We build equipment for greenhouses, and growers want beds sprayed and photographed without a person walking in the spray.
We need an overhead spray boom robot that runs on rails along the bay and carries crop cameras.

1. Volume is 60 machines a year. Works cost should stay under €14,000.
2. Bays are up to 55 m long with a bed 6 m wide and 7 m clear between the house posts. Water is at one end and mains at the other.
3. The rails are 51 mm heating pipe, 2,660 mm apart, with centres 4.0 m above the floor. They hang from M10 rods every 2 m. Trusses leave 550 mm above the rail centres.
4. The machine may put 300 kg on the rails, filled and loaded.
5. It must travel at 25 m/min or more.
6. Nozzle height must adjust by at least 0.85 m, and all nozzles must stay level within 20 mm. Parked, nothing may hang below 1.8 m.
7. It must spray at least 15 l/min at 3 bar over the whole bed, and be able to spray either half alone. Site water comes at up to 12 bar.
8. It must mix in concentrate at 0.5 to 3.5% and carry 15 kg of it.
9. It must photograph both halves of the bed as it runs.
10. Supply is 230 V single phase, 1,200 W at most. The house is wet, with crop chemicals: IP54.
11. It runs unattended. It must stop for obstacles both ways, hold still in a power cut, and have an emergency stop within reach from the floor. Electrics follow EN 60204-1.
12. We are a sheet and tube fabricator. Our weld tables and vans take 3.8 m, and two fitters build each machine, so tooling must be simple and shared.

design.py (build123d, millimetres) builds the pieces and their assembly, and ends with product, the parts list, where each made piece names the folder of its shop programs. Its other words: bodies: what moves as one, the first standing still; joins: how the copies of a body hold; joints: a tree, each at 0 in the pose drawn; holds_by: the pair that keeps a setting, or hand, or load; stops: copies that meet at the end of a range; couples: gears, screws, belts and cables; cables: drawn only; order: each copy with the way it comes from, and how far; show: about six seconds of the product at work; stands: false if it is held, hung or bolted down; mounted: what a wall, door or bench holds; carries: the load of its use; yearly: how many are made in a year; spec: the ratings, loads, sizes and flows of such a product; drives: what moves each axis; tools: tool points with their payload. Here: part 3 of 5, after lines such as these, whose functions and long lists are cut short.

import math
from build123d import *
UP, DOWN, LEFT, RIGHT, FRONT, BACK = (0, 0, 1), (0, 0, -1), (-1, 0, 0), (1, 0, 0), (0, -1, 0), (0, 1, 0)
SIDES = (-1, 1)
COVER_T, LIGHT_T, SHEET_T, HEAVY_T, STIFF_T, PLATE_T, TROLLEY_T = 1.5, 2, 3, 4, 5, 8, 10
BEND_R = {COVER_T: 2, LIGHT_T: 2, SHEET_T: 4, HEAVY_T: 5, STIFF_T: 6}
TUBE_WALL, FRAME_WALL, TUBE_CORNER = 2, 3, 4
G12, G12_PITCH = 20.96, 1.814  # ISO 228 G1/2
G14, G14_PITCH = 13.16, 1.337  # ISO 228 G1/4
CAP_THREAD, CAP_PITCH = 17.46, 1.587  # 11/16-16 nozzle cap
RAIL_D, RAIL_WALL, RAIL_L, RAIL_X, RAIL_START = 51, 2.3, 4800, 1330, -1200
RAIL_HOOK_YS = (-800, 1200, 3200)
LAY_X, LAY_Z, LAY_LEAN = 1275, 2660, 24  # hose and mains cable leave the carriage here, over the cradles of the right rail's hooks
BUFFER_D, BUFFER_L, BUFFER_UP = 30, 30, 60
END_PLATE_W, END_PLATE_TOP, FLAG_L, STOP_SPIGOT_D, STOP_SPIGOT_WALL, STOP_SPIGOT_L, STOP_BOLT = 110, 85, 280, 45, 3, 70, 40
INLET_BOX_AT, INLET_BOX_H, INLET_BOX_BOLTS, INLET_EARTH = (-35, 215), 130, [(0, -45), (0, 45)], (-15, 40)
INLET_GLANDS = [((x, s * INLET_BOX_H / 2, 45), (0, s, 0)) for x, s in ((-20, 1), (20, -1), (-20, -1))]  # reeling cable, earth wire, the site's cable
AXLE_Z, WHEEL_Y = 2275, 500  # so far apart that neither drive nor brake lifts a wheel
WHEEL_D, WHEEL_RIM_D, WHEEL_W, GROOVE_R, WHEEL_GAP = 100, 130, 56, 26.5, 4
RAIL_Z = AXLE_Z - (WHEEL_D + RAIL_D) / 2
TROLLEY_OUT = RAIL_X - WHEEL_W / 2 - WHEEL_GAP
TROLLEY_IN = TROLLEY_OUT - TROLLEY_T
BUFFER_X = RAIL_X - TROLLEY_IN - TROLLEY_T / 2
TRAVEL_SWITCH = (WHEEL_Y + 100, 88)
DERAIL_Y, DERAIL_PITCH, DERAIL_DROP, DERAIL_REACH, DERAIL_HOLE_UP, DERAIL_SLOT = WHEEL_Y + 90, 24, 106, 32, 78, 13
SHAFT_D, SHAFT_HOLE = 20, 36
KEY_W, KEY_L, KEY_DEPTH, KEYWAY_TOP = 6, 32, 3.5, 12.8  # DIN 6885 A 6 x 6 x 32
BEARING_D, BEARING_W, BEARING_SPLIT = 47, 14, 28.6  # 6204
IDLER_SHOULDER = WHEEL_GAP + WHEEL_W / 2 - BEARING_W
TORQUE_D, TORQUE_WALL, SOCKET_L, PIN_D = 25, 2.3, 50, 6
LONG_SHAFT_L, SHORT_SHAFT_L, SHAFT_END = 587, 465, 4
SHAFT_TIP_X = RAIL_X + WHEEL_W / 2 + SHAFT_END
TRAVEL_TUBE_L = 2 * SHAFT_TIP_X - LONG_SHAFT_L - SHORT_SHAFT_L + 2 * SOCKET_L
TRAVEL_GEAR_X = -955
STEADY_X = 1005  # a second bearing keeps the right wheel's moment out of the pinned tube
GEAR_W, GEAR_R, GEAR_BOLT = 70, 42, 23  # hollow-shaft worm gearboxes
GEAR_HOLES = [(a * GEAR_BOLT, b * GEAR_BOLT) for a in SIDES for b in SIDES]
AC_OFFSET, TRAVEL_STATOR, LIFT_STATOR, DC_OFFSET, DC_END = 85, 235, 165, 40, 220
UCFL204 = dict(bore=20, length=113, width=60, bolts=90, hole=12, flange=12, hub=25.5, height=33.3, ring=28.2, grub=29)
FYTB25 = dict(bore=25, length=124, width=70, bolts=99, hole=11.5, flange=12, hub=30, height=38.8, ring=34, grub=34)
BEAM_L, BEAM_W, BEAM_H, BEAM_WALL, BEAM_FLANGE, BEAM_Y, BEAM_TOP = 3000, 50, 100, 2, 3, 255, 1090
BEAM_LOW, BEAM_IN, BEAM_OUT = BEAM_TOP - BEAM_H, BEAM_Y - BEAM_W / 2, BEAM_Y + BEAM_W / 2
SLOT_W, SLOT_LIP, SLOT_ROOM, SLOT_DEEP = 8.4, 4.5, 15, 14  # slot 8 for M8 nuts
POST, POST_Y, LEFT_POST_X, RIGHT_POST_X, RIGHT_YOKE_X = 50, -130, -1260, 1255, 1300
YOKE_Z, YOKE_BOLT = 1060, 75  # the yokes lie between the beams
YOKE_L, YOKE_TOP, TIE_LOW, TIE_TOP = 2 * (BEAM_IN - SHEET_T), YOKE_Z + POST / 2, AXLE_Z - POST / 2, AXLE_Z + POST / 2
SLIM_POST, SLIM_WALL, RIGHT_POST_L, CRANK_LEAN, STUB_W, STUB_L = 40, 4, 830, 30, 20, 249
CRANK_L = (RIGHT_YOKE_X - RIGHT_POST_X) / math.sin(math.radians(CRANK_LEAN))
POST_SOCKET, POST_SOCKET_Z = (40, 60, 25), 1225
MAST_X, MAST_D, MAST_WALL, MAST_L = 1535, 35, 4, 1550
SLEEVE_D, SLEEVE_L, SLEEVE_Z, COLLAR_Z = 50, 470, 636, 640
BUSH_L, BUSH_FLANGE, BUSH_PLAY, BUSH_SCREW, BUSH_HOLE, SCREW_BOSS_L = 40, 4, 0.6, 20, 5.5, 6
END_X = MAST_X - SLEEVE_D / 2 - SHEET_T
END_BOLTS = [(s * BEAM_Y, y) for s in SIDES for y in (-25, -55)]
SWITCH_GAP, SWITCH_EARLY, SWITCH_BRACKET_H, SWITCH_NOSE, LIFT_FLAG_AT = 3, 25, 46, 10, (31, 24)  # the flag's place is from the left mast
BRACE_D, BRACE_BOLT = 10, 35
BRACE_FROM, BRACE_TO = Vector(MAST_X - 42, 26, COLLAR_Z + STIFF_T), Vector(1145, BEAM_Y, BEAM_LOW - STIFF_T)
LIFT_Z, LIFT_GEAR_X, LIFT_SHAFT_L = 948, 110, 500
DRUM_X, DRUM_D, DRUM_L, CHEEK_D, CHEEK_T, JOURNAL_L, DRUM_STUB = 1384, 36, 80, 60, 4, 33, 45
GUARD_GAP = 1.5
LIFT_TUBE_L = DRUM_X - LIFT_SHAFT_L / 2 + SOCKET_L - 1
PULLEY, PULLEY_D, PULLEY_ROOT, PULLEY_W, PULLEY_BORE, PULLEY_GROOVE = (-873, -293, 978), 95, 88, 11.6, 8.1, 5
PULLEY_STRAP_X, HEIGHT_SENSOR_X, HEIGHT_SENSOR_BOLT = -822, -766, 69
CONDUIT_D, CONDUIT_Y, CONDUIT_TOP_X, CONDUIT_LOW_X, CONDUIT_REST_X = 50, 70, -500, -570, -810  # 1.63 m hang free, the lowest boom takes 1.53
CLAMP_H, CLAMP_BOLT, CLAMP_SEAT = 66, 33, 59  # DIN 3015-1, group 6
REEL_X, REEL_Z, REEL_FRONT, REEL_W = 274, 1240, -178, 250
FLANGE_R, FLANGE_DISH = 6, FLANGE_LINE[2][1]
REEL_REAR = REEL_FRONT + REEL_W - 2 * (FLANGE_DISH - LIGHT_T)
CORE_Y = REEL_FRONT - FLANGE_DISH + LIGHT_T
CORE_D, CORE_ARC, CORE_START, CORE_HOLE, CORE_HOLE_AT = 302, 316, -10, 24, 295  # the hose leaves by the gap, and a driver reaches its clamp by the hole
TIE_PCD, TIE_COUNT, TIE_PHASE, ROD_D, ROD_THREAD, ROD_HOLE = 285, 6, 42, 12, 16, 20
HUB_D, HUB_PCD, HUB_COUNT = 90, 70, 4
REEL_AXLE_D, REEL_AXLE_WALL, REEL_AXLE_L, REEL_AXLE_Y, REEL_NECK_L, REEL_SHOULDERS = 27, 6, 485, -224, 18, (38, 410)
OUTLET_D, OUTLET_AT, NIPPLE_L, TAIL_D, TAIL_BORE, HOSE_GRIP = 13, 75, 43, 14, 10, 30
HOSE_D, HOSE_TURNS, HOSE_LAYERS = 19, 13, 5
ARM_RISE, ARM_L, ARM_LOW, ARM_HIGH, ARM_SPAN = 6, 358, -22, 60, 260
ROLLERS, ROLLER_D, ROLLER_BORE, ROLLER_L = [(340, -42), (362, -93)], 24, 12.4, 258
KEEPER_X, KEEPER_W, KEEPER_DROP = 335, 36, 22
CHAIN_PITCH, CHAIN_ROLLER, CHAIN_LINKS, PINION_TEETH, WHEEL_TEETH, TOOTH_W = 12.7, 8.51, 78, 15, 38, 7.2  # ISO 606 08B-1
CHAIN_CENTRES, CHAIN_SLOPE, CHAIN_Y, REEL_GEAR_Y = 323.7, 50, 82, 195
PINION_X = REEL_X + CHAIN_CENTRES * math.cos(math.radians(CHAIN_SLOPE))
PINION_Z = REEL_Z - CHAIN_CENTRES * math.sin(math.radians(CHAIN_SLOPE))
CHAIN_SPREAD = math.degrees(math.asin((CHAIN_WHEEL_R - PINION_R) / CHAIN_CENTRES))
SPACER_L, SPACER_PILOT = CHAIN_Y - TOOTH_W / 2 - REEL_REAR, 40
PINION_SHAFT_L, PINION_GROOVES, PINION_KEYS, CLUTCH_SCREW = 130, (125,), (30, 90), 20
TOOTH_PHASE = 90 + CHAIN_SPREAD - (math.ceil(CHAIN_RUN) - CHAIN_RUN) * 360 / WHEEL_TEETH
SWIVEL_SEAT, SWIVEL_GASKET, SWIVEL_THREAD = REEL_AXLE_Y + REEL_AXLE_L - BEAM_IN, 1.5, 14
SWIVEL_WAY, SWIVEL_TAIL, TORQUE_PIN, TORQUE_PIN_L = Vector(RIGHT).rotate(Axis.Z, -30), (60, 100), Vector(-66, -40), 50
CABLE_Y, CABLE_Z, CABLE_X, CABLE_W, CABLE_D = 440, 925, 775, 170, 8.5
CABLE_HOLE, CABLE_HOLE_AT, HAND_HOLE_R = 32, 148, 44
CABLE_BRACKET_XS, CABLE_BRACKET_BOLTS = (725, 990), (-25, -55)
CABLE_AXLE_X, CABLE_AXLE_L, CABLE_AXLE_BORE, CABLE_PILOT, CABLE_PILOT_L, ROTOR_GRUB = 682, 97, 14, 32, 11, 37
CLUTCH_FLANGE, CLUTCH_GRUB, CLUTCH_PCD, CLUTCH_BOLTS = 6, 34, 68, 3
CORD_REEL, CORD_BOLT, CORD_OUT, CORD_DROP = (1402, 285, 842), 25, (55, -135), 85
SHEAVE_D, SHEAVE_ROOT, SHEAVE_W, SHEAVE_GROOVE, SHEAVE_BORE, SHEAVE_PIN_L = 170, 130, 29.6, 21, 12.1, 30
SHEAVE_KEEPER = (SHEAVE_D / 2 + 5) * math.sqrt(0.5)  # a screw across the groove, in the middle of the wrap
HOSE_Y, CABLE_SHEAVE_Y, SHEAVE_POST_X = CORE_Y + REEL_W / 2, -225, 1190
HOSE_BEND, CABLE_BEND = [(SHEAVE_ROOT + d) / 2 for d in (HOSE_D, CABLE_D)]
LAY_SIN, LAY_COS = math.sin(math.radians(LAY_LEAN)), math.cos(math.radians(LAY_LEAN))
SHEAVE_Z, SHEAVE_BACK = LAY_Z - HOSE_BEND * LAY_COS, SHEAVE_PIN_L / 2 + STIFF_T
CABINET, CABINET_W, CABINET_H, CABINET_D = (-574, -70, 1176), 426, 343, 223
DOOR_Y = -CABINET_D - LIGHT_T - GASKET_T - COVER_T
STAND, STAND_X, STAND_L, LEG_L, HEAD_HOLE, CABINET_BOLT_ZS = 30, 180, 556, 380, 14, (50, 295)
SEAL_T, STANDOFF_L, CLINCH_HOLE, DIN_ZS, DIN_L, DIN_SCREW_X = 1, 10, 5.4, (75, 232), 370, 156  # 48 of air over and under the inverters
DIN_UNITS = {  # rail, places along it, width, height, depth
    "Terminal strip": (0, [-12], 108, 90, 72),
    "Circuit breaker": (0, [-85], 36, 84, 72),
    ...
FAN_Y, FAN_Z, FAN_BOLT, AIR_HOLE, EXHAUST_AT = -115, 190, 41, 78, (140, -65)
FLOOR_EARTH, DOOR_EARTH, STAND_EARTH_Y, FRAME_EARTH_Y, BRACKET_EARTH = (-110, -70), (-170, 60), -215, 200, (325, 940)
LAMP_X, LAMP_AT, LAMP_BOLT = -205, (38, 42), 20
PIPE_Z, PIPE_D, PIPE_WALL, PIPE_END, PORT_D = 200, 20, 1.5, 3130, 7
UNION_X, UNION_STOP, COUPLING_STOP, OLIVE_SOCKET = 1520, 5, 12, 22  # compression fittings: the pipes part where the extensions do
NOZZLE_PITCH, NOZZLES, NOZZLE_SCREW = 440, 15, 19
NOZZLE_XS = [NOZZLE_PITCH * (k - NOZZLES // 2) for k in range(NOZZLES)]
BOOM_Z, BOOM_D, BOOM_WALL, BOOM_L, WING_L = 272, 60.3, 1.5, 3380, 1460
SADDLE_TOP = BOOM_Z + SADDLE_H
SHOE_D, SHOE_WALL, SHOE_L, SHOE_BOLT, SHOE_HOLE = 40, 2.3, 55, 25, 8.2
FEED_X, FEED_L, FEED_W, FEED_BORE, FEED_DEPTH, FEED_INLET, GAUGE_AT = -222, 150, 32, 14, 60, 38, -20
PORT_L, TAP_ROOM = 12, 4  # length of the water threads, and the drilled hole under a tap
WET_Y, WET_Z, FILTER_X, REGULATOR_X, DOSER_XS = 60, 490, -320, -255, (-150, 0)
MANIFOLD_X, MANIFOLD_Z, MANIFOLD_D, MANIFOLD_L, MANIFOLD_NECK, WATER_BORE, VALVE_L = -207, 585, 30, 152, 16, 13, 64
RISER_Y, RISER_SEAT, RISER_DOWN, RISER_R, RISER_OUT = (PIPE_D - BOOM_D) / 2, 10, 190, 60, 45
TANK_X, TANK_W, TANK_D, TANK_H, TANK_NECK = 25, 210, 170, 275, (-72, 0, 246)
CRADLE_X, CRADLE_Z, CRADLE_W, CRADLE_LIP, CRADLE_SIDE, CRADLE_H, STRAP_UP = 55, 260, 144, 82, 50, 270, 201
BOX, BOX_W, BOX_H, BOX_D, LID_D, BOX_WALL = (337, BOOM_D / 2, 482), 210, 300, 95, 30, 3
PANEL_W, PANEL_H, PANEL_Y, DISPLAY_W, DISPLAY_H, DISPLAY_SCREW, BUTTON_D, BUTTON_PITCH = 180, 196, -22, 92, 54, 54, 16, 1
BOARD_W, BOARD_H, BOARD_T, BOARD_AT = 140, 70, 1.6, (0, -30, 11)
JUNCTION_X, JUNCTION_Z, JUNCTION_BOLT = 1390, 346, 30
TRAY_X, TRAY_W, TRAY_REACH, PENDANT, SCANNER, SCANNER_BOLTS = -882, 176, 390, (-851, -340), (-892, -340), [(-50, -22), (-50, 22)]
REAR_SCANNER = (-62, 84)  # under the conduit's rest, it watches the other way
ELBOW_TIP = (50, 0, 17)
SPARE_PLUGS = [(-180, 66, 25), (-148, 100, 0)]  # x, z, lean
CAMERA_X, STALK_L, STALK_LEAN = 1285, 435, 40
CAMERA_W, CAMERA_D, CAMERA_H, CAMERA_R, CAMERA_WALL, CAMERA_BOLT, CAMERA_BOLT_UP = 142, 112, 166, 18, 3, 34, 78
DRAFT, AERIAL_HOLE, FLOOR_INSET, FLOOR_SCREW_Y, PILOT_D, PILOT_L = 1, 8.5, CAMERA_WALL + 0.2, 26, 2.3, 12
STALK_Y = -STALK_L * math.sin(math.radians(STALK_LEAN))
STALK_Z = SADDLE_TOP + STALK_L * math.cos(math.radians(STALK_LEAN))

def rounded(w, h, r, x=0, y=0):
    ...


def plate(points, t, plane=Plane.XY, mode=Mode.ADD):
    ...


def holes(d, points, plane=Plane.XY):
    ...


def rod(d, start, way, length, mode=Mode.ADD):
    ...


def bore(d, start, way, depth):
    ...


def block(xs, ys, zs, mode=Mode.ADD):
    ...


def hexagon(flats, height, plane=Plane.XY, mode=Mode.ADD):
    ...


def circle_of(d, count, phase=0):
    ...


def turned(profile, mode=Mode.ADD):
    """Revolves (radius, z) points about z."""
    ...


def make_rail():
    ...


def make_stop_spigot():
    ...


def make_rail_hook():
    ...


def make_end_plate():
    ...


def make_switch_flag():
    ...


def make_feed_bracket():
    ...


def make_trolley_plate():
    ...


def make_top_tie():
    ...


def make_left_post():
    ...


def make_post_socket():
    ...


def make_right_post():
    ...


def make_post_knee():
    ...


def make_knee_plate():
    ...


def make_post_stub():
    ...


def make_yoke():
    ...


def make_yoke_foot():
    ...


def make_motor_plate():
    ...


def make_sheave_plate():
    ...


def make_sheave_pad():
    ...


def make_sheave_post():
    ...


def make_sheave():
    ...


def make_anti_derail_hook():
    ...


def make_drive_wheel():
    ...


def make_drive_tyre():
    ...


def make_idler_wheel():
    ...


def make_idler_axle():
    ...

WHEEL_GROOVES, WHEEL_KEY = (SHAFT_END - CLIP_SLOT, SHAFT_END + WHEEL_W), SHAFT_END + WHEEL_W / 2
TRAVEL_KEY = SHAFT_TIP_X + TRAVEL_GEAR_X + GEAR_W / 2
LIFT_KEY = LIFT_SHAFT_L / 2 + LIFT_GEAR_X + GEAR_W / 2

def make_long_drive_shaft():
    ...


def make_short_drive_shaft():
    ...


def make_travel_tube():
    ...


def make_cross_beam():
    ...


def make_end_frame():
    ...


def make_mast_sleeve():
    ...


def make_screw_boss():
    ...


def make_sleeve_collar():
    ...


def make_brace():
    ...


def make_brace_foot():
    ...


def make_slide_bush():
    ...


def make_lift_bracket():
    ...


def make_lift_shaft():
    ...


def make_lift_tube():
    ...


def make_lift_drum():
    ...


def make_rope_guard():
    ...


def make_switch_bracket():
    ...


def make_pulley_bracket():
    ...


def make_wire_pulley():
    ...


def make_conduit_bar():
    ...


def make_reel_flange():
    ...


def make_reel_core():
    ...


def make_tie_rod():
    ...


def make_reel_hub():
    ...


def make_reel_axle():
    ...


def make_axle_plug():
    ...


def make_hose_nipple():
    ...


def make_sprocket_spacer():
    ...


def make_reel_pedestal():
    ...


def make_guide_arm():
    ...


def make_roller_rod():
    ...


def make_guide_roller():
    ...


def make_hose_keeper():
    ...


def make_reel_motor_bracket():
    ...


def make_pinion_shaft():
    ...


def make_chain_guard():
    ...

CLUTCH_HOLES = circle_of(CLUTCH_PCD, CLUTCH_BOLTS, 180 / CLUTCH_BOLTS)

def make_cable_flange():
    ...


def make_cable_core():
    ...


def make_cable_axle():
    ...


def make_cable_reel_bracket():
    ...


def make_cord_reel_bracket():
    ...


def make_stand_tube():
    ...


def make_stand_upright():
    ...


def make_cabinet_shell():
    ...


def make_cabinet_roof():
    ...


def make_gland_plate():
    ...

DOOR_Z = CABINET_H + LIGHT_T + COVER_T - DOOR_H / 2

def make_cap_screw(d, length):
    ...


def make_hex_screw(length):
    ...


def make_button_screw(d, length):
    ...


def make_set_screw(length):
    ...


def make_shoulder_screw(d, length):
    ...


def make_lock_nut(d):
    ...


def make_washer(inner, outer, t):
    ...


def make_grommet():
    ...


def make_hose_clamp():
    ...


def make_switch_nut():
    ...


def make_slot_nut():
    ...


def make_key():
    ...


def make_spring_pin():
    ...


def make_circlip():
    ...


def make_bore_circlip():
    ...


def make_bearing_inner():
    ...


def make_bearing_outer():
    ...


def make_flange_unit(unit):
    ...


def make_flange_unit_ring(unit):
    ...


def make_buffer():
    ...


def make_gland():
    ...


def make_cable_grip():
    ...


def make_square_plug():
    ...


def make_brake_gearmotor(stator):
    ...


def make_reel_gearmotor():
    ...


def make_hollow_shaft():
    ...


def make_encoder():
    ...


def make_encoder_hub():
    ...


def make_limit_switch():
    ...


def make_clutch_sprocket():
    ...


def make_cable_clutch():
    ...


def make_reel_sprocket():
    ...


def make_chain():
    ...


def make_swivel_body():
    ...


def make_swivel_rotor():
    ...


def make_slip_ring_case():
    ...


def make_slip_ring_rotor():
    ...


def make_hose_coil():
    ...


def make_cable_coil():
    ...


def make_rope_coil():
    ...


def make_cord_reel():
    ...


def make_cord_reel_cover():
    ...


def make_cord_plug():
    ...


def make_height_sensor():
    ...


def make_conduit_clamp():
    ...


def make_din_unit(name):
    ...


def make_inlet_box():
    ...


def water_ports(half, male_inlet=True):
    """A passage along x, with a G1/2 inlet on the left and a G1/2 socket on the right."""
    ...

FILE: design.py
def make_doser_bleed():
    with BuildPart() as knob:
        turned([(0, -10), (6, -10), (6, 0), (12, 0), (12, 14), (18, 14), (18, 30, 5), (0, 30)])
    return knob.part


def make_valve_body():
    with BuildPart() as valve:
        hexagon(30, VALVE_L, Plane.YZ.offset(-VALVE_L / 2))
        plate(rounded(44, 44, 6), 24, Plane.XY.offset(8))
        rod(10, (0, 0, 32), UP, 32)  # core tube
        water_ports(VALVE_L / 2, male_inlet=False)
    return valve.part


def make_valve_coil():
    with BuildPart() as coil:
        plate(rounded(46, 42, 6), 34)
        plate(rounded(62, 52, 8), 28, Plane.XY.offset(34))  # plug housing
        rod(24, (0, 0, 62), UP, 6)
        bore(10, (0, 0, 0), UP, 34)
    return coil.part


def make_elbow_tail():
    with BuildPart() as elbow:
        plate(rounded(26, 26, 5), 30)
        rod(G12, (0, 0, 0), DOWN, PORT_L)
        rod(TAIL_D, (0, 0, ELBOW_TIP[2]), RIGHT, ELBOW_TIP[0])
        bore(WATER_BORE, (0, 0, -PORT_L), UP, PORT_L + 24)
        bore(TAIL_BORE, (0, 0, ELBOW_TIP[2]), RIGHT, ELBOW_TIP[0])
    return elbow.part


def make_hose_tail():
    with BuildPart() as tail:
        turned([(0, -24), (G12 / 2, -24), (G12 / 2, 0), (7, 0), (7, 45), (0, 45)])
        hexagon(24, 9)
        holes(10, [(0, 0)])
    return tail.part


def make_gauge():
    with BuildPart() as gauge:
        rod(52, (0, 13, -46), FRONT, 28)
        bore(46, (0, -15, -46), BACK, 2)
        hexagon(14, 24, Plane.XY.offset(-24))
        rod(G14, (0, 0, 0), UP, 11)
    return gauge.part


def make_nozzle_body():
    with BuildPart() as body:
        block((-13, 13), (-16, NOZZLE_SCREW + 5), (-15, 0))
        rod(22, (0, 0, 0), DOWN, 48)
        rod(CAP_THREAD, (0, 0, 0), DOWN, 58)
        for d, length in ((20, 40), (12, 86)):  # the anti-drip valve
            rod(d, (0, 0, -31), RIGHT, length)
        rod(25, (36, 0, -31), RIGHT, 34)
        holes(PIPE_D, [(0, 0)], Plane.YZ)
        rod(PORT_D - 0.3, (0, 0, -7.5), DOWN, 5)
        holes(4.5, [(0, 0), (0, NOZZLE_SCREW)])
    return body.part


def make_nozzle_clamp():
    with BuildPart() as clamp:
        plate([(-16, 0), (0, 0), (0, 1), (NOZZLE_SCREW + 5, 1), (NOZZLE_SCREW + 5, 10), (10, 19, 6), (-16, 19, 10)], 26, Plane.YZ.offset(-13))
        holes(PIPE_D, [(0, 0)], Plane.YZ)
        holes(4, [(0, NOZZLE_SCREW)])
    return clamp.part


def make_nozzle_tip():
    with BuildPart() as tip:
        turned([(0.6, -24), (5, -24), (6, -17), (12, -15), (12, 0), (CAP_THREAD / 2, 0), (CAP_THREAD / 2, -10), (2, -10), (2, -21), (0.6, -22)])
        with Locations((-13, 0, -7), (13, 0, -7)):  # wings
            Box(6, 4, 14)
    return tip.part


def make_pipe_cap():
    with BuildPart() as cap:
        hexagon(30, 32, Plane.XY.offset(-20))
        bore(PIPE_D, (0, 0, 0), DOWN, 20)
    return cap.part


def compression_end(way, stop):
    """A nut and olive for the spray pipe, which butts at that distance."""
    end = Plane((0, 0, 0), x_dir=RIGHT, z_dir=way)
    rod(26, (0, 0, 0), way, stop + OLIVE_SOCKET)
    hexagon(30, 16, end.offset(stop + OLIVE_SOCKET - 16))
    bore(PIPE_D, end.offset(stop).origin, way, OLIVE_SOCKET)


def make_pipe_union():
    with BuildPart() as union:
        hexagon(27, 2 * UNION_STOP, Plane.XY.offset(-UNION_STOP))
        for way in (UP, DOWN):
            compression_end(way, UNION_STOP)
        holes(PIPE_D - 2 * PIPE_WALL, [(0, 0)])
    return union.part


def make_stud_coupling():
    with BuildPart() as coupling:
        hexagon(27, 10)
        rod(G12, (0, 0, 0), DOWN, PORT_L)
        compression_end(UP, COUPLING_STOP)
        holes(FEED_BORE, [(0, 0)])
    return coupling.part


def tank_form(wall):
    w, h, step = TANK_W / 2 - wall, TANK_H - wall, TANK_NECK[2] - 18 - wall
    with BuildPart() as form:
        plate([(-w, wall, 18 - wall), (w, wall, 18 - wall), (w, h, 24 - wall), (wall - 24, h, 18 - wall), (wall - 38, step, 12 + wall), (-w, step, 14 - wall)], TANK_D - 2 * wall, Plane.XZ.offset(wall - TANK_D / 2))
        fillet(form.edges().group_by(Axis.Y)[0] + form.edges().group_by(Axis.Y)[-1], 12 - wall)
    return form.part


def make_tank():
    with BuildPart() as tank:
        add(tank_form(0))
        plate([(-6, 274), (2, 308, 10), (72, 308, 10), (79, 274), (62, 274), (59, 294, 4), (14, 294, 4), (11, 274)], 26, Plane.XZ.offset(-13))  # handle
        rod(34, TANK_NECK, DOWN, 19)
        add(tank_form(2), mode=Mode.SUBTRACT)
        bore(29, TANK_NECK, DOWN, 24)
    return tank.part


def make_tank_cap():
    with BuildPart() as cap:
        turned([(0, 0), (17, 0), (17, -14), (20, -14), (20, 4, 2), (0, 4)])
        holes(9, [(0, s * 7) for s in SIDES])  # the suction tubes
    return cap.part


def make_tank_strap():
    with BuildPart() as strap:
        for t, mode in ((1.5, Mode.ADD), (0, Mode.SUBTRACT)):  # round the tank and the cradle's back, without its buckle
            x, y = TANK_W / 2 + t, TANK_D / 2 + t
            plate([(-x, -y, 12 + t), (x, -y, 12 + t), (x, y + HEAVY_T, 2 + t), (-x, y + HEAVY_T, 12 + t)], 12, mode=mode)
    return strap.part


# Places

def facing(point, way, across=None):
    """The place whose z points that way and whose x lies across."""
    return Location(Plane(origin=point, z_dir=way, x_dir=across))


def leaning(start, end):
    """z from start to end, and x on the side to which it leans."""
    way = Vector(end) - Vector(start)
    return facing(start, way, Vector(UP).cross(way).cross(way))


def on(place, points, z=0, turn=Location()):
    return [place * Pos(x, y, z) * turn for x, y in points]


def pair(x, y=0):
    return [(-x, y), (x, y)]


def spot(place, *point):
    return tuple((place * Pos(*point)).position)


FLIP, HALF_TURN = Rot(180, 0, 0), Rot(0, 0, 180)
ENDS = (HALF_TURN, Location())
RAIL_ENDS = ((RAIL_START, -1), (RAIL_START + RAIL_L, 1))
END_PLATES = [facing((s * RAIL_X, y, RAIL_Z), (0, out, 0), (-out, 0, 0)) for s in SIDES for y, out in RAIL_ENDS]
STOP_BOLTS = [facing((s * (RAIL_X - RAIL_D / 2), y - out * STOP_BOLT, RAIL_Z), (-s, 0, 0)) for s in SIDES for y, out in RAIL_ENDS]
FEED_BRACKETS = [facing((RAIL_X, y + max(out, 0) * PLATE_T, RAIL_Z + END_PLATE_TOP), FRONT, RIGHT) for y, out in RAIL_ENDS]
MAINS_INLET, WATER_INLET = [facing((LAY_X, y, LAY_Z), (0, -out, 0)) for y, out in RAIL_ENDS]
INLET_BOX = FEED_BRACKETS[0] * Pos(*INLET_BOX_AT, PLATE_T)
INLET_PORTS = [INLET_BOX * facing(at, way) for at, way in INLET_GLANDS]

KNEE_TOP = Vector(RIGHT_POST_X, POST_Y, TIE_LOW - RIGHT_POST_L)
KNEE_LOW = Vector(RIGHT_YOKE_X, POST_Y, KNEE_TOP.Z - CRANK_L * math.cos(math.radians(CRANK_LEAN)))
YOKE_FEET = [Pos(x, 0, BEAM_TOP + SHEET_T) * turn * Pos(0, BEAM_IN, 0) * FLIP for x in (LEFT_POST_X, RIGHT_YOKE_X) for turn in ENDS[::-1]]
DERAIL_HOOKS = [end * Pos(TROLLEY_IN, s * DERAIL_Y, AXLE_Z - DERAIL_DROP) * Rot(0, 0, 90) for end in ENDS for s in SIDES]
IDLERS = [facing((s * TROLLEY_OUT, WHEEL_Y, AXLE_Z), (s, 0, 0)) for s in SIDES]
LEANING_SHEAVE = Rot(0, LAY_LEAN, 0) * facing((0, 0, 0), LEFT, FRONT)
SHEAVES = [Pos(LAY_X - HOSE_BEND * LAY_SIN, HOSE_Y + HOSE_BEND, SHEAVE_Z) * LEANING_SHEAVE,  # each lies in the plane of the line that comes and goes
           Pos(CABLE_X + CABLE_W / 2 + CABLE_BEND, CABLE_SHEAVE_Y, SHEAVE_Z) * Rot(0, 0, -90) * LEANING_SHEAVE,
           Pos(LAY_X - CABLE_BEND, CABLE_SHEAVE_Y - CABLE_BEND * (1 + LAY_SIN), SHEAVE_Z + CABLE_BEND * LAY_COS)]
SHEAVE_SEATS = [sheave * Pos(0, 0, -SHEAVE_BACK) for sheave in SHEAVES]
DRIVE_SHAFTS = [facing((s * SHAFT_TIP_X, -WHEEL_Y, AXLE_Z), (-s, 0, 0), DOWN) for s in SIDES]
TRAVEL_TUBE = DRIVE_SHAFTS[0] * Pos(0, 0, LONG_SHAFT_L - SOCKET_L)
TRAVEL_GEAR = facing((TRAVEL_GEAR_X, -WHEEL_Y, AXLE_Z), RIGHT, DOWN)
ENCODER = TRAVEL_GEAR * Pos(0, 0, GEAR_W)

END_FRAMES = [end * Pos(END_X, 0, BEAM_TOP + SHEET_T) * Rot(0, 0, 90) * FLIP for end in ENDS]
SLEEVES = [Pos(s * MAST_X, 0, SLEEVE_Z) for s in SIDES]
BUSHES = [sleeve * place for sleeve in SLEEVES for place in (Location(), Pos(0, 0, SLEEVE_L) * Rot(0, 180, 0))]
BRACE_FEET = [end * Pos(BRACE_TO.X, s * BEAM_Y, BRACE_TO.Z) for end in ENDS for s in SIDES]
LIFT_BRACKET = Pos(LIFT_GEAR_X - SHEET_T, 0, BEAM_LOW) * Rot(0, 0, 90) * FLIP
LIFT_GEAR = facing((LIFT_GEAR_X + GEAR_W, 0, LIFT_Z), LEFT, BACK)
LIFT_SHAFT = facing((-LIFT_SHAFT_L / 2, 0, LIFT_Z), RIGHT, BACK)
LIFT_TUBES = [facing((s * (LIFT_SHAFT_L / 2 - SOCKET_L), 0, LIFT_Z), (s, 0, 0), BACK) for s in SIDES]
LIFT_DRUMS = [facing((s * DRUM_X, 0, LIFT_Z), (s, 0, 0), BACK) for s in SIDES]
PULLEY_BRACKET = Pos(PULLEY_STRAP_X, -BEAM_OUT - BEND_R[SHEET_T], BEAM_TOP + SHEET_T) * FLIP
HEIGHT_SENSOR = Pos(HEIGHT_SENSOR_X, -BEAM_Y, BEAM_LOW) * FLIP
CONDUIT_BAR = Pos(CONDUIT_TOP_X, 0, BEAM_LOW - SHEET_T)
CLAMPS = [CONDUIT_BAR * Pos(0, CONDUIT_Y, 0) * FLIP, Pos(CONDUIT_LOW_X, CONDUIT_Y, SADDLE_TOP + PLATE_T)]
CLAMP_BOLTS, SHELVES = [(0, s * CLAMP_BOLT) for s in SIDES], [(CONDUIT_REST_X, 0), (CONDUIT_LOW_X, 0)]
LIFT_FLAG = facing((LIFT_FLAG_AT[0] - MAST_X, LIFT_FLAG_AT[1], SADDLE_TOP), FRONT, RIGHT)
SWITCH_BRACKETS = [facing((MAST_D / 2 + SWITCH_GAP + SWITCH_NOSE + SHEET_T - MAST_X, 0, BEAM_TOP + SHEET_T), LEFT, FRONT),
                   facing((LIFT_FLAG_AT[0] - MAST_X, LIFT_FLAG_AT[1] + SWITCH_GAP + SWITCH_NOSE + SHEET_T, COLLAR_Z), FRONT, LEFT)]
SWITCHES = [  # each with the distance from its face to its nut
    *[(facing((HEAVY_T / 2 + SWITCH_GAP - RAIL_X, s * TRAVEL_SWITCH[0], AXLE_Z + TRAVEL_SWITCH[1]), LEFT), RAIL_X - HEAVY_T / 2 - SWITCH_GAP - TROLLEY_IN) for s in SIDES],
    *[(bracket * Pos(0, SWITCH_BRACKET_H, SHEET_T + SWITCH_NOSE), SHEET_T + SWITCH_NOSE) for bracket in SWITCH_BRACKETS],
]

FRONT_FLANGE = facing((REEL_X, REEL_FRONT, REEL_Z), FRONT, RIGHT) * Rot(0, 0, TIE_PHASE)
REAR_FLANGE = FRONT_FLANGE * Pos(0, 0, REEL_FRONT - REEL_REAR) * FLIP
REEL_CORE = FRONT_FLANGE * Pos(0, 0, REEL_FRONT - CORE_Y) * FLIP
REEL_AXLE = REEL_CORE * Pos(0, 0, REEL_AXLE_Y - CORE_Y)
PEDESTALS = [Pos(REEL_X, 0, BEAM_TOP) * turn * Pos(0, -BEAM_IN, 0) for turn in ENDS[::-1]]
ARM, REAR_SEAT = [pedestal * Pos(0, 0, REEL_Z - BEAM_TOP) * Rot(0, -ARM_RISE, 0) for pedestal in PEDESTALS]
REEL_UNITS = [seat * Pos(0, HEAVY_T, 0) * Rot(-90, 0, 0) for seat in (ARM, REAR_SEAT)]
SWIVEL = facing((REEL_X, BEAM_IN, REEL_Z), BACK, LEFT)
ROLLER_RODS = [ARM * facing((u, 0, v), BACK) for u, v in ROLLERS]
KEEPER = Pos(KEEPER_X, 0, BEAM_LOW)
CHAIN = facing((PINION_X, CHAIN_Y, PINION_Z), BACK, (REEL_X - PINION_X, 0, REEL_Z - PINION_Z))
PINION = CHAIN * Rot(0, 0, 90 + CHAIN_SPREAD)
PINION_SHAFT = PINION * Pos(0, 0, REEL_GEAR_Y - CHAIN_Y - PINION_GROOVES[0])
REEL_GEAR = facing((PINION_X, REEL_GEAR_Y, PINION_Z), FRONT, DOWN)
REEL_BRACKET = Pos(PINION_X, REEL_GEAR_Y + STIFF_T, BEAM_TOP + STIFF_T) * FLIP

CABLE_AXLE, CABLE_CORE = [facing((x, CABLE_Y, CABLE_Z), RIGHT, BACK) for x in (CABLE_AXLE_X, CABLE_X)]
CABLE_BRACKETS = [Pos(x + STIFF_T, BEAM_Y, BEAM_LOW) * Rot(0, 0, -90) * FLIP for x in CABLE_BRACKET_XS]
CABLE_UNIT, CABLE_GEAR = [facing((x + STIFF_T, CABLE_Y, CABLE_Z), RIGHT, BACK) for x in CABLE_BRACKET_XS]
SLIP_RING = CABLE_UNIT * Pos(0, 0, -STIFF_T) * FLIP
CABLE_CLUTCH, CABLE_SHAFT = CABLE_CORE * Pos(0, 0, CABLE_W + SHEET_T), CABLE_GEAR * Pos(0, 0, GEAR_W - PINION_GROOVES[0])
TRAVEL_UNITS = [facing((s * TROLLEY_IN, -WHEEL_Y, AXLE_Z), (-s, 0, 0), BACK) for s in SIDES]
LIFT_UNITS = [facing((s * END_X, 0, LIFT_Z), (-s, 0, 0), BACK) for s in SIDES]
STEADY_UNIT = facing((STEADY_X + HEAVY_T, -WHEEL_Y, AXLE_Z), RIGHT, BACK)
FLANGE_UNITS, UNIT_BOLTS = [*TRAVEL_UNITS, *LIFT_UNITS, CABLE_UNIT, STEADY_UNIT], pair(UCFL204["bolts"] / 2)
CORD = facing(CORD_REEL, FRONT, RIGHT)
CORD_BRACKET = Pos(*CORD_REEL[:2], BEAM_LOW) * HALF_TURN * FLIP
CORD_MOUTH = Pos(*spot(CORD, *CORD_OUT, 30))

CASE = Pos(*CABINET)
DOOR = CASE * facing((0, DOOR_Y, DOOR_Z), BACK, RIGHT)
BACK_WALL = CASE * facing((0, -COVER_T, 0), FRONT, RIGHT)
BACK_PLATE = BACK_WALL * Pos(0, 0, SEAL_T + STANDOFF_L)
DIN_RAILS = on(BACK_PLATE, [(0, z) for z in DIN_ZS], LIGHT_T)

RIGHT_WALL, LEFT_WALL = [CASE * facing((s * CABINET_W / 2, 0, 0), RIGHT, BACK) for s in (1, -1)]
FAN = LEFT_WALL * Pos(FAN_Y, FAN_Z, 0) * Rot(0, 180, 0)
STANDS = [Pos(CABINET[0] + s * STAND_X, 0, BEAM_TOP + STAND / 2) for s in SIDES]
EARTH_STUDS = [CASE * facing(FLOOR_EARTH, UP, FRONT), DOOR * facing((*DOOR_EARTH, COVER_T), UP, BACK), CASE * facing((*FLOOR_EARTH, -HEAVY_T), DOWN, LEFT),
               STANDS[0] * facing((0, STAND_EARTH_Y, STAND / 2), UP, BACK), STANDS[0] * facing((0, FRAME_EARTH_Y, STAND / 2), UP, LEFT), Pos(LEFT_POST_X, FRAME_EARTH_Y, YOKE_TOP),
               facing((CABLE_BRACKET_XS[0], *BRACKET_EARTH), LEFT, BACK), CABLE_CORE * facing((26, 45, -SHEET_T), DOWN, (HAND_HOLE_R - 26, -45, 0)),
               FEED_BRACKETS[0] * facing((*INLET_EARTH, PLATE_T), UP, BACK)]
LAMP_BRACKET = Pos(LAMP_X, -BEAM_IN, BEAM_TOP)
LAMP = LAMP_BRACKET * facing((LAMP_AT[0], 0, LAMP_AT[1]), FRONT, RIGHT)

NOZZLE_PLACES = [Pos(x, 0, PIPE_Z) * ENDS[x < 0] for x in NOZZLE_XS]  # the anti-drip valves point to the feed block
WINGS = [facing((s * BOOM_L / 2, 0, BOOM_Z), (s, 0, 0)) for s in SIDES]
SHOE_BOLTS = [facing((s * MAST_X, SHOE_D / 2, SADDLE_TOP + SHOE_BOLT), BACK) for s in SIDES]
FEED = Pos(FEED_X, 0, PIPE_Z)
VALVES = [Pos(MANIFOLD_X + s * (MANIFOLD_L / 2 + MANIFOLD_NECK - PORT_L + VALVE_L / 2), RISER_Y, MANIFOLD_Z) for s in SIDES]
DOSERS = [Pos(x, WET_Y, WET_Z) for x in DOSER_XS]
RISER = Pos(MANIFOLD_X, RISER_Y, MANIFOLD_Z - RISER_SEAT)
ELBOWS = [facing((FILTER_X - 35, WET_Y, WET_Z), LEFT, DOWN), DOSERS[1] * facing((75, 0, 0), RIGHT, DOWN),
          *[valve * facing((s * VALVE_L / 2, 0, 0), (s, 0, 0), DOWN) for s, valve in zip(SIDES, VALVES)],
          *[FEED * facing((s * FEED_INLET, FEED_W / 2, 0), BACK, (s, 0, 0)) for s in SIDES]]
NIPPLES = [REEL_AXLE * facing((REEL_AXLE_D / 2, 0, OUTLET_AT), RIGHT, UP), RISER * facing((RISER_R + RISER_OUT, 0, -RISER_DOWN - RISER_R), RIGHT, UP)]
TAILS = [*[elbow * facing(ELBOW_TIP, RIGHT, UP) for elbow in ELBOWS], *[nipple * Pos(0, 0, NIPPLE_L) for nipple in NIPPLES],  # the tips that hoses are pushed over
         SWIVEL * facing(SWIVEL_WAY * SWIVEL_TAIL[0] + (0, 0, SWIVEL_TAIL[1]), SWIVEL_WAY, UP), WATER_INLET * Pos(0, 0, 45)]
TANK = Pos(TANK_X, -BOOM_D / 2 - HEAVY_T - TANK_D / 2, CRADLE_Z + HEAVY_T)
OPERATOR = facing(BOX, FRONT, RIGHT)
PANEL, BOARD = OPERATOR * Pos(0, PANEL_Y, BOX_D + LID_D), OPERATOR * Pos(*BOARD_AT)
JUNCTIONS = [facing((s * JUNCTION_X, -BOOM_D / 2, JUNCTION_Z), FRONT, RIGHT) for s in SIDES]
TRAY_Z = BOOM_Z - BOOM_D / 2
HAND_CONTROL = Pos(*PENDANT, TRAY_Z)
OBSTACLE_SENSORS = [Pos(*SCANNER, TRAY_Z - SHEET_T), Pos(CONDUIT_REST_X, 0, SADDLE_TOP) * Pos(*REAR_SCANNER) * HALF_TURN]
PLUGS = [Pos(x, -FEED_W, z) * Rot(0, lean, 0) for x, z, lean in SPARE_PLUGS]
LEAD_EXIT = spot(PLUGS[1], 0, 0, 80)
CAMERA_PLATES = [facing((s * CAMERA_X, STALK_Y, STALK_Z), FRONT, RIGHT) for s in SIDES]
CAMERAS = [Pos(s * CAMERA_X, STALK_Y - SHEET_T, STALK_Z - CAMERA_BOLT_UP) * Rot(-DRAFT, 0, 0) * Pos(0, -CAMERA_D / 2, 0) for s in SIDES]
FLOORS = [camera * Pos(0, 0, PLATE_T) for camera in CAMERAS]


def slot_screws(places, points, way, reach=SHEET_T):
    """Screws through these holes into the beams' upper or lower slots."""
    z = BEAM_TOP + reach if way == UP else BEAM_LOW - reach
    return [facing((*spot(place, x, y)[:2], z), way, RIGHT) for place in places for x, y in points]


FOOT_BOLTS = pair(YOKE_BOLT, -BEAM_W / 2)
SLOT_SCREWS = {
    "yokes": slot_screws(YOKE_FEET, FOOT_BOLTS, UP),
    "end frames": slot_screws(END_FRAMES, END_BOLTS, UP),
    "braces": slot_screws(BRACE_FEET, [(-BRACE_BOLT, 0)], DOWN, STIFF_T),
    "lift": slot_screws([LIFT_BRACKET], pair(BEAM_Y, -BEAM_W / 2), DOWN),
    "pedestals": slot_screws(PEDESTALS, FOOT_BOLTS, UP, HEAVY_T),
    "reel drive": slot_screws([REEL_BRACKET], pair(BRACE_BOLT, REEL_GEAR_Y + STIFF_T - BEAM_Y), UP, STIFF_T),
    "cable reel": slot_screws(CABLE_BRACKETS, [(0, y) for y in CABLE_BRACKET_BOLTS], DOWN, STIFF_T),
    "fittings above": slot_screws([LAMP_BRACKET], pair(YOKE_BOLT + 15, -BEAM_W / 2), UP) + slot_screws([PULLEY_BRACKET], [(0, -BEAM_W / 2 - BEND_R[SHEET_T])], UP),
    "cross straps": slot_screws([KEEPER, CONDUIT_BAR], [(0, s * BEAM_Y) for s in SIDES], DOWN),
    "fittings below": slot_screws([HEIGHT_SENSOR], pair(HEIGHT_SENSOR_BOLT), DOWN) + slot_screws([CORD_BRACKET], pair(CORD_BOLT, BEAM_Y - CORD_REEL[1]), DOWN, STIFF_T),
}
BEAM_SCREWS = [place for places in SLOT_SCREWS.values() for place in places]
STAND_SCREWS = slot_screws(STANDS, [(0, s * BEAM_Y) for s in SIDES], UP, TUBE_WALL)
SLOT_NUTS = [p * Pos(0, 0, BEAM_H / 2 - SLOT_LIP - abs(p.position.Z - BEAM_LOW - BEAM_H / 2)) for p in BEAM_SCREWS + STAND_SCREWS]
KEYS = [(DRIVE_SHAFTS[0], WHEEL_KEY), (DRIVE_SHAFTS[1], WHEEL_KEY), (DRIVE_SHAFTS[0], TRAVEL_KEY), (LIFT_SHAFT, LIFT_KEY), *[(place, z) for place in (PINION_SHAFT, CABLE_SHAFT) for z in PINION_KEYS]]
GRUB_SCREWS = [*[place * facing((0, unit["bore"] / 2 + 6, unit["grub"]), BACK) for unit, places in ((UCFL204, FLANGE_UNITS), (FYTB25, REEL_UNITS)) for place in places],
               *[place * facing((0, SHAFT_D / 2 + 6, z), BACK) for place, z in ((SLIP_RING, ROTOR_GRUB), (CABLE_CLUTCH, CLUTCH_GRUB))]]
TORQUE_TUBES = [(TRAVEL_TUBE, TRAVEL_TUBE_L), *[(tube, LIFT_TUBE_L) for tube in LIFT_TUBES]]
GEARBOX_SEATS = [TRAVEL_GEAR * Pos(0, 0, -HEAVY_T) * FLIP, LIFT_GEAR * Pos(0, 0, GEAR_W + SHEET_T), *[gear * Pos(0, 0, -STIFF_T) * FLIP for gear in (REEL_GEAR, CABLE_GEAR)],
                 REEL_GEAR * Pos(0, 0, GEAR_W + COVER_T)]


def copies(piece, places):
    return [place * piece for place in places]


def din_units(name):
    rail, xs = DIN_UNITS[name][:2]
    return copies(make_din_unit(name), [DIN_RAILS[rail] * Pos(x, 0, 0) for x in xs])


if __name__ == "__main__":
    reel_gearmotor, hollow_shaft, tyre, gland = make_reel_gearmotor(), make_hollow_shaft(), make_drive_tyre(), make_gland()
    m3x8, m5x12, m5x16, m6x12 = make_cap_screw(3, 8), make_cap_screw(5, 12), make_cap_screw(5, 16), make_cap_screw(6, 12)
    assembly = Compound(children=[
        *copies(make_rail(), [facing((s * RAIL_X, RAIL_START, RAIL_Z), BACK, RIGHT) for s in SIDES]),  # Rail
        *copies(make_rail_hook(), [facing((s * RAIL_X, y, RAIL_Z), (0, -s, 0), (s, 0, 0)) for s in SIDES for y in RAIL_HOOK_YS]),  # Rail hook
        *copies(make_end_plate(), END_PLATES),  # End plate
        *copies(make_stop_spigot(), [end * FLIP for end in END_PLATES]),  # Stop spigot
        *copies(make_cap_screw(8, 65), STOP_BOLTS),  # Stop bolt
        *copies(make_lock_nut(8), [bolt * Pos(0, 0, -RAIL_D) * FLIP for bolt in STOP_BOLTS]),  # Stop nut
        *copies(make_switch_flag(), [facing((-RAIL_X, y, RAIL_Z + RAIL_D / 2), (-out, 0, 0), (0, -out, 0)) for y, out in RAIL_ENDS]),  # Switch flag
        *copies(make_feed_bracket(), FEED_BRACKETS),  # Feed bracket
        *copies(make_buffer(), [facing((s * (RAIL_X - BUFFER_X), y, RAIL_Z + BUFFER_UP), (0, -out, 0)) for s in SIDES for y, out in RAIL_ENDS]),  # Buffer
        WATER_INLET * make_hose_tail(),  # Inlet hose tail-1
        MAINS_INLET * make_cable_grip(),  # Cable grip-1
        INLET_BOX * make_inlet_box(),  # Inlet box-1
        *copies(m5x16, on(INLET_BOX, INLET_BOX_BOLTS, -PLATE_T, FLIP)),  # Inlet screw
        *copies(gland, INLET_PORTS),  # Inlet gland

        *copies(make_trolley_plate(), [facing((x, 0, AXLE_Z), RIGHT, BACK) for x in (-TROLLEY_OUT, TROLLEY_IN)]),  # Trolley plate
        facing((-TROLLEY_IN, POST_Y, AXLE_Z), RIGHT, BACK) * make_top_tie(),  # Top tie-1
        Pos(LEFT_POST_X, POST_Y, YOKE_TOP) * make_left_post(),  # Left post-1
        facing((LEFT_POST_X, POST_Y - POST / 2, POST_SOCKET_Z), FRONT, RIGHT) * make_post_socket(),  # Post socket-1
        facing(KNEE_TOP, UP, LEFT) * make_right_post(),  # Right post-1
        leaning(KNEE_LOW, KNEE_TOP) * make_post_knee(),  # Post knee-1
        Pos(KNEE_LOW) * FLIP * make_knee_plate(),  # Knee plate-1
        Pos(RIGHT_YOKE_X, POST_Y, YOKE_TOP) * make_post_stub(),  # Post stub-1
        *copies(make_yoke(), [facing((x, -YOKE_L / 2, YOKE_Z), BACK, RIGHT) for x in (LEFT_POST_X, RIGHT_YOKE_X)]),  # Yoke
        *copies(make_yoke_foot(), YOKE_FEET),  # Yoke foot
        *copies(make_motor_plate(), [facing((x, -WHEEL_Y, AXLE_Z), RIGHT, BACK) for x in (TRAVEL_GEAR_X - HEAVY_T, STEADY_X)]),  # Motor plate
        *copies(make_sheave_plate(), SHEAVE_SEATS[:2]),  # Sheave plate
        Pos(SHEAVE_POST_X, POST_Y, TIE_TOP) * leaning((0, 0, 0), (0, -LAY_SIN, LAY_COS)) * make_sheave_post(),  # Sheave post-1
        SHEAVE_SEATS[2] * make_sheave_pad(),  # Sheave pad-1
        *copies(make_sheave(), SHEAVES),  # Sheave
        *copies(make_shoulder_screw(12, SHEAVE_PIN_L), [seat * Pos(0, 0, STIFF_T) for seat in SHEAVE_SEATS]),  # Sheave pin
        *copies(make_lock_nut(10), [seat * FLIP for seat in SHEAVE_SEATS]),  # Sheave nut
        *copies(make_hex_screw(35), [seat * Pos(SHEAVE_KEEPER, SHEAVE_KEEPER) * FLIP for seat in SHEAVE_SEATS]),  # Keeper screw, thread lock
        *copies(make_anti_derail_hook(), DERAIL_HOOKS),  # Anti-derail hook
        *copies(make_cap_screw(8, 14), [hook * facing((s * DERAIL_PITCH / 2, STIFF_T, DERAIL_HOLE_UP), BACK) for hook in DERAIL_HOOKS for s in SIDES]),  # Hook screw, thread lock
        *copies(make_flange_unit(UCFL204), FLANGE_UNITS),  # Flange bearing
        *copies(make_flange_unit_ring(UCFL204), FLANGE_UNITS),  # Flange bearing inner ring
        *copies(make_set_screw(6), GRUB_SCREWS),  # Grub screw
        *copies(make_washer(10.5, 20, 2), [p for unit in TRAVEL_UNITS for p in on(unit, UNIT_BOLTS, UCFL204["flange"])]),  # Axle bearing washer
        *copies(make_cap_screw(10, 25), [p for unit in TRAVEL_UNITS for p in on(unit, UNIT_BOLTS, UCFL204["flange"] + 2)]),  # Axle bearing screw
        *copies(make_cap_screw(10, 30), [p for unit in (*LIFT_UNITS, STEADY_UNIT) for p in on(unit, UNIT_BOLTS, UCFL204["flange"])]),  # Bearing bolt
        *copies(make_cap_screw(10, 35), on(CABLE_UNIT, UNIT_BOLTS, UCFL204["flange"])),  # Slip ring bolt
        *copies(make_lock_nut(10), [p for unit in LIFT_UNITS for p in on(unit, UNIT_BOLTS, -SHEET_T, FLIP)] + on(SLIP_RING, UNIT_BOLTS, SHEET_T) + on(STEADY_UNIT, UNIT_BOLTS, -HEAVY_T, FLIP)),  # Bearing nut
        DRIVE_SHAFTS[0] * make_long_drive_shaft(),  # Long drive shaft-1
        DRIVE_SHAFTS[1] * make_short_drive_shaft(),  # Short drive shaft-1
        TRAVEL_TUBE * make_travel_tube(),  # Travel tube-1
        *copies(make_drive_wheel(), [place * Pos(0, 0, SHAFT_END) for place in DRIVE_SHAFTS]),  # Drive wheel
        *copies(tyre, [place * Pos(0, 0, SHAFT_END) for place in DRIVE_SHAFTS]),  # Drive tyre
        TRAVEL_GEAR * make_brake_gearmotor(TRAVEL_STATOR),  # Travel gearmotor-1
        TRAVEL_GEAR * hollow_shaft,  # Travel gearmotor output-1
        ENCODER * make_encoder(),  # Travel encoder-1
        ENCODER * make_encoder_hub(),  # Travel encoder hub-1
        *copies(m6x12, [p for seat in GEARBOX_SEATS for p in on(seat, GEAR_HOLES)] + on(ENCODER, GEAR_HOLES[::3], LIGHT_T)),  # Gearbox screw, thread lock
        *copies(make_key(), [place * Pos(SHAFT_D / 2 - KEY_DEPTH, 0, z) for place, z in KEYS]),  # Key
        *copies(make_spring_pin(), [tube * facing((0, 0, z), RIGHT, UP) for tube, length in TORQUE_TUBES for z in (SOCKET_L / 2, length - SOCKET_L / 2)]),  # Spring pin
        *copies(make_idler_axle(), IDLERS),  # Idler axle
        *copies(make_lock_nut(12), [idler * Pos(0, 0, -TROLLEY_T) * FLIP for idler in IDLERS]),  # Idler nut
        *copies(make_idler_wheel(), [idler * Pos(0, 0, WHEEL_GAP) for idler in IDLERS]),  # Idler wheel
        *copies(tyre, [idler * Pos(0, 0, WHEEL_GAP) for idler in IDLERS]),  # Idler tyre
        *copies(make_bearing_inner(), [idler * Pos(0, 0, IDLER_SHOULDER + z) for idler in IDLERS for z in (0, BEARING_W)]),  # Idler bearing inner ring
        *copies(make_bearing_outer(), [idler * Pos(0, 0, IDLER_SHOULDER + z) for idler in IDLERS for z in (0, BEARING_W)]),  # Idler bearing outer ring
        *copies(make_bore_circlip(), [idler * Pos(0, 0, IDLER_SHOULDER + 2 * BEARING_W) for idler in IDLERS]),  # Bore circlip
        *copies(make_circlip(), [idler * Pos(0, 0, IDLER_SHOULDER + 2 * BEARING_W) for idler in IDLERS]),  # Circlip
        *copies(make_circlip(), [place * Pos(0, 0, z + 0.05) for place in DRIVE_SHAFTS for z in WHEEL_GROOVES] + [place * Pos(0, 0, PINION_GROOVES[0]) for place in (PINION_SHAFT, CABLE_SHAFT)]),  # Circlip
        *copies(make_limit_switch(), [place for place, _ in SWITCHES]),  # Limit switch
        *copies(make_switch_nut(), [place * Pos(0, 0, -back) * FLIP for place, back in SWITCHES]),  # Switch nut
        *copies(make_switch_nut(), [place * Pos(0, 0, t - back) for (place, back), t in zip(SWITCHES, (TROLLEY_T, TROLLEY_T, SHEET_T, SHEET_T))]),  # Switch nut
        *copies(make_switch_bracket(), SWITCH_BRACKETS),  # Switch bracket

        *copies(make_cross_beam(), [facing((-BEAM_L / 2, s * BEAM_Y, BEAM_LOW + BEAM_H / 2), RIGHT, BACK) for s in SIDES]),  # Cross beam
        *copies(make_cap_screw(8, 16), BEAM_SCREWS),  # Beam screw, thread lock
        *copies(make_slot_nut(), SLOT_NUTS),  # Slot nut
        *copies(make_end_frame(), END_FRAMES),  # End frame
        *copies(make_mast_sleeve(), SLEEVES),  # Mast sleeve
        *copies(make_sleeve_collar(), [end * Pos(MAST_X, 0, COLLAR_Z) for end in ENDS]),  # Sleeve collar
        *copies(make_brace(), [end * leaning(*[(p.X, s * p.Y, p.Z) for p in (BRACE_FROM, BRACE_TO)]) for end in ENDS for s in SIDES]),  # Brace
        *copies(make_brace_foot(), BRACE_FEET),  # Brace foot
        *copies(make_slide_bush(), BUSHES),  # Slide bush
        *copies(make_screw_boss(), [bush * facing((0, SLEEVE_D / 2, BUSH_SCREW), BACK) for bush in BUSHES]),  # Screw boss
        *copies(m5x12, [bush * facing((0, SLEEVE_D / 2 + SCREW_BOSS_L, BUSH_SCREW), BACK) for bush in BUSHES]),  # Bush screw
        LIFT_BRACKET * make_lift_bracket(),  # Lift bracket-1
        LIFT_GEAR * make_brake_gearmotor(LIFT_STATOR),  # Lift gearmotor-1
        LIFT_GEAR * hollow_shaft,  # Lift gearmotor output-1
        LIFT_SHAFT * make_lift_shaft(),  # Lift shaft-1
        *copies(make_lift_tube(), LIFT_TUBES),  # Lift tube
        *copies(make_lift_drum(), LIFT_DRUMS),  # Lift drum
        *copies(make_rope_guard(), [unit * facing((0, s * (CHEEK_D / 2 + GUARD_GAP), 0), (0, s, 0), (-s, 0, 0)) for unit in LIFT_UNITS for s in SIDES]),  # Rope guard
        *copies(make_rope_coil(), [drum * Pos(0, 0, CHEEK_T) for drum in LIFT_DRUMS]),  # Lift rope
        HEIGHT_SENSOR * make_height_sensor(),  # Height sensor-1
        PULLEY_BRACKET * make_pulley_bracket(),  # Pulley bracket-1
        facing(PULLEY, FRONT) * make_wire_pulley(),  # Wire pulley-1
        facing(PULLEY, FRONT) * Pos(0, 0, -PULLEY_W / 2 - 0.2) * make_shoulder_screw(8, 12),  # Pulley screw-1
        facing(PULLEY, BACK) * Pos(0, 0, PULLEY_W / 2 + 0.2 + SHEET_T) * make_lock_nut(6),  # Pulley nut-1
        CONDUIT_BAR * make_conduit_bar(),  # Conduit bar-1
        *copies(make_conduit_clamp(), CLAMPS),  # Conduit clamp
        *copies(make_cap_screw(6, 70), [p for clamp in CLAMPS for p in on(clamp, CLAMP_BOLTS, CLAMP_SEAT)]),  # Conduit screw
        *copies(make_lock_nut(6), on(CLAMPS[0], CLAMP_BOLTS, -SHEET_T, FLIP)),  # Conduit nut

        REEL_AXLE * make_reel_axle(),  # Reel axle-1
        REEL_AXLE * make_axle_plug(),  # Axle plug-1
        *copies(make_hose_nipple(), NIPPLES),  # Hose nipple
        *copies(make_hose_clamp(), [tip * Pos(0, 0, -0.6 * HOSE_GRIP) for tip in TAILS]),  # Hose clamp
        *copies(make_reel_hub(), [flange * Pos(0, 0, -LIGHT_T - PLATE_T) for flange in (FRONT_FLANGE, REAR_FLANGE)]),  # Reel hub
        *copies(make_reel_flange(), (FRONT_FLANGE, REAR_FLANGE)),  # Reel flange
        REEL_CORE * Rot(0, 0, CORE_START) * make_reel_core(),  # Reel core-1
        *copies(make_tie_rod(), on(REEL_CORE, circle_of(TIE_PCD, TIE_COUNT))),  # Tie rod
        *copies(make_button_screw(6, 16), [p for flange in (FRONT_FLANGE, REAR_FLANGE) for p in on(flange, circle_of(TIE_PCD, TIE_COUNT), FLANGE_DISH)]),  # Flange screw, thread lock
        *copies(m6x12, on(FRONT_FLANGE, circle_of(HUB_PCD, HUB_COUNT))),  # Hub screw, thread lock
        REAR_FLANGE * make_sprocket_spacer(),  # Sprocket spacer-1
        CHAIN * Pos(CHAIN_CENTRES, 0, 0) * Rot(0, 0, TOOTH_PHASE) * make_reel_sprocket(),  # Reel sprocket-1
        *copies(make_cap_screw(6, 80), on(REAR_FLANGE, circle_of(HUB_PCD, HUB_COUNT), SPACER_L + TOOTH_W)),  # Sprocket screw
        REEL_CORE * Pos(0, 0, (REEL_W - HOSE_TURNS * HOSE_D) / 2) * make_hose_coil(),  # Hose coil-1
        *copies(make_reel_pedestal(), PEDESTALS),  # Reel pedestal
        *copies(make_flange_unit(FYTB25), REEL_UNITS),  # Reel bearing
        *copies(make_flange_unit_ring(FYTB25), REEL_UNITS),  # Reel bearing inner ring
        *copies(make_button_screw(10, 35), [p for unit, t in zip(REEL_UNITS, (STIFF_T, 0)) for p in on(unit, pair(FYTB25["bolts"] / 2), -HEAVY_T - t, FLIP)]),  # Reel bolt
        *copies(make_lock_nut(10), [p for unit in REEL_UNITS for p in on(unit, pair(FYTB25["bolts"] / 2), FYTB25["flange"])]),  # Reel nut
        SWIVEL * make_swivel_body(),  # Swivel body-1
        SWIVEL * make_swivel_rotor(),  # Swivel spindle-1
        SWIVEL * Pos(0, 0, SWIVEL_SEAT) * make_washer(WATER_BORE, 18.5, SWIVEL_GASKET),  # Swivel washer-1
        SWIVEL * Pos(TORQUE_PIN) * make_shoulder_screw(8, TORQUE_PIN_L),  # Torque pin-1
        SWIVEL * Pos(TORQUE_PIN) * Pos(0, 0, -HEAVY_T) * FLIP * make_lock_nut(6),  # Torque pin nut-1
        ARM * make_guide_arm(),  # Guide arm-1
        *copies(make_roller_rod(), ROLLER_RODS),  # Roller rod
        *copies(make_guide_roller(), [place * Pos(0, 0, (ARM_SPAN - ROLLER_L) / 2) for place in ROLLER_RODS]),  # Guide roller
        *copies(make_button_screw(6, 16), [place * end for end in (Pos(0, 0, -STIFF_T) * FLIP, Pos(0, 0, ARM_SPAN + STIFF_T)) for place in ROLLER_RODS]),  # Roller screw, thread lock
        KEEPER * make_hose_keeper(),  # Hose keeper-1
        REEL_BRACKET * make_reel_motor_bracket(),  # Reel motor bracket-1
        *copies(reel_gearmotor, (REEL_GEAR, CABLE_GEAR)),  # Reel gearmotor
        *copies(hollow_shaft, (PINION * Pos(0, 0, REEL_GEAR_Y - GEAR_W - CHAIN_Y), CABLE_GEAR)),  # Reel gearmotor output
        *copies(make_pinion_shaft(), (PINION_SHAFT, CABLE_SHAFT)),  # Pinion shaft
        PINION * make_clutch_sprocket(),  # Clutch sprocket-1
        PINION * facing((0, SHAFT_D / 2 + 12, CLUTCH_SCREW), BACK) * make_set_screw(12),  # Clutch set screw-1
        CHAIN * make_chain(),  # Chain-1
        CHAIN * Pos(0, 0, REEL_GEAR_Y - GEAR_W - CHAIN_Y) * FLIP * make_chain_guard(),  # Chain guard-1

        CABLE_AXLE * make_cable_axle(),  # Cable axle-1
        CABLE_CORE * make_cable_core(),  # Cable core-1

        CABLE_CORE * Pos(0, 0, CABLE_HOLE_AT) * make_grommet(),  # Core grommet-1
        CABLE_CLUTCH * make_cable_clutch(),  # Cable clutch-1
        *copies(make_cap_screw(4, 10), on(CABLE_CLUTCH, CLUTCH_HOLES, CLUTCH_FLANGE)),  # Clutch screw, thread lock
        *copies(make_cable_flange(), [CABLE_CORE * Pos(0, 0, z) for z in (-SHEET_T, CABLE_W)]),  # Cable flange
        CABLE_CORE * make_cable_coil(),  # Cable coil-1
        *copies(make_cable_reel_bracket(), CABLE_BRACKETS),  # Cable reel bracket
        SLIP_RING * make_slip_ring_case(),  # Slip ring case-1
        SLIP_RING * make_slip_ring_rotor(),  # Slip ring rotor-1
        CORD_BRACKET * make_cord_reel_bracket(),  # Cord reel bracket-1
        CORD * make_cord_reel(),  # Service cord reel-1
        CORD * Pos(0, 0, 60) * make_cord_reel_cover(),  # Service cord reel cover-1
        *copies(make_cap_screw(6, 20), on(CORD, pair(CORD_BOLT), -STIFF_T, FLIP)),  # Cord reel screw, thread lock
        CORD_MOUTH * Pos(0, 0, -CORD_DROP) * make_cord_plug(),  # Service plug-1

        *copies(make_stand_tube(), [stand * facing((0, -STAND_L / 2, 0), BACK, RIGHT) for stand in STANDS]),  # Stand tube
        *copies(make_stand_upright(), [stand * Pos(0, CABINET[1] + STAND / 2, STAND / 2) for stand in STANDS]),  # Stand upright
        *copies(make_square_plug(), [stand * facing((0, s * STAND_L / 2, 0), (0, s, 0), RIGHT) for s in SIDES for stand in STANDS]),  # Tube plug
        *copies(make_square_plug(), [stand * Pos(0, CABINET[1] + STAND / 2, STAND / 2 + LEG_L) for stand in STANDS]),  # Tube plug
        *copies(make_cap_screw(8, 14), STAND_SCREWS),  # Stand screw, thread lock
        CASE * make_cabinet_shell(),  # Cabinet shell-1
        CASE * Pos(0, 0, CABINET_H) * make_cabinet_roof(),  # Cabinet roof-1
        CASE * Pos(0, 0, -HEAVY_T) * make_gland_plate(),  # Gland plate-1
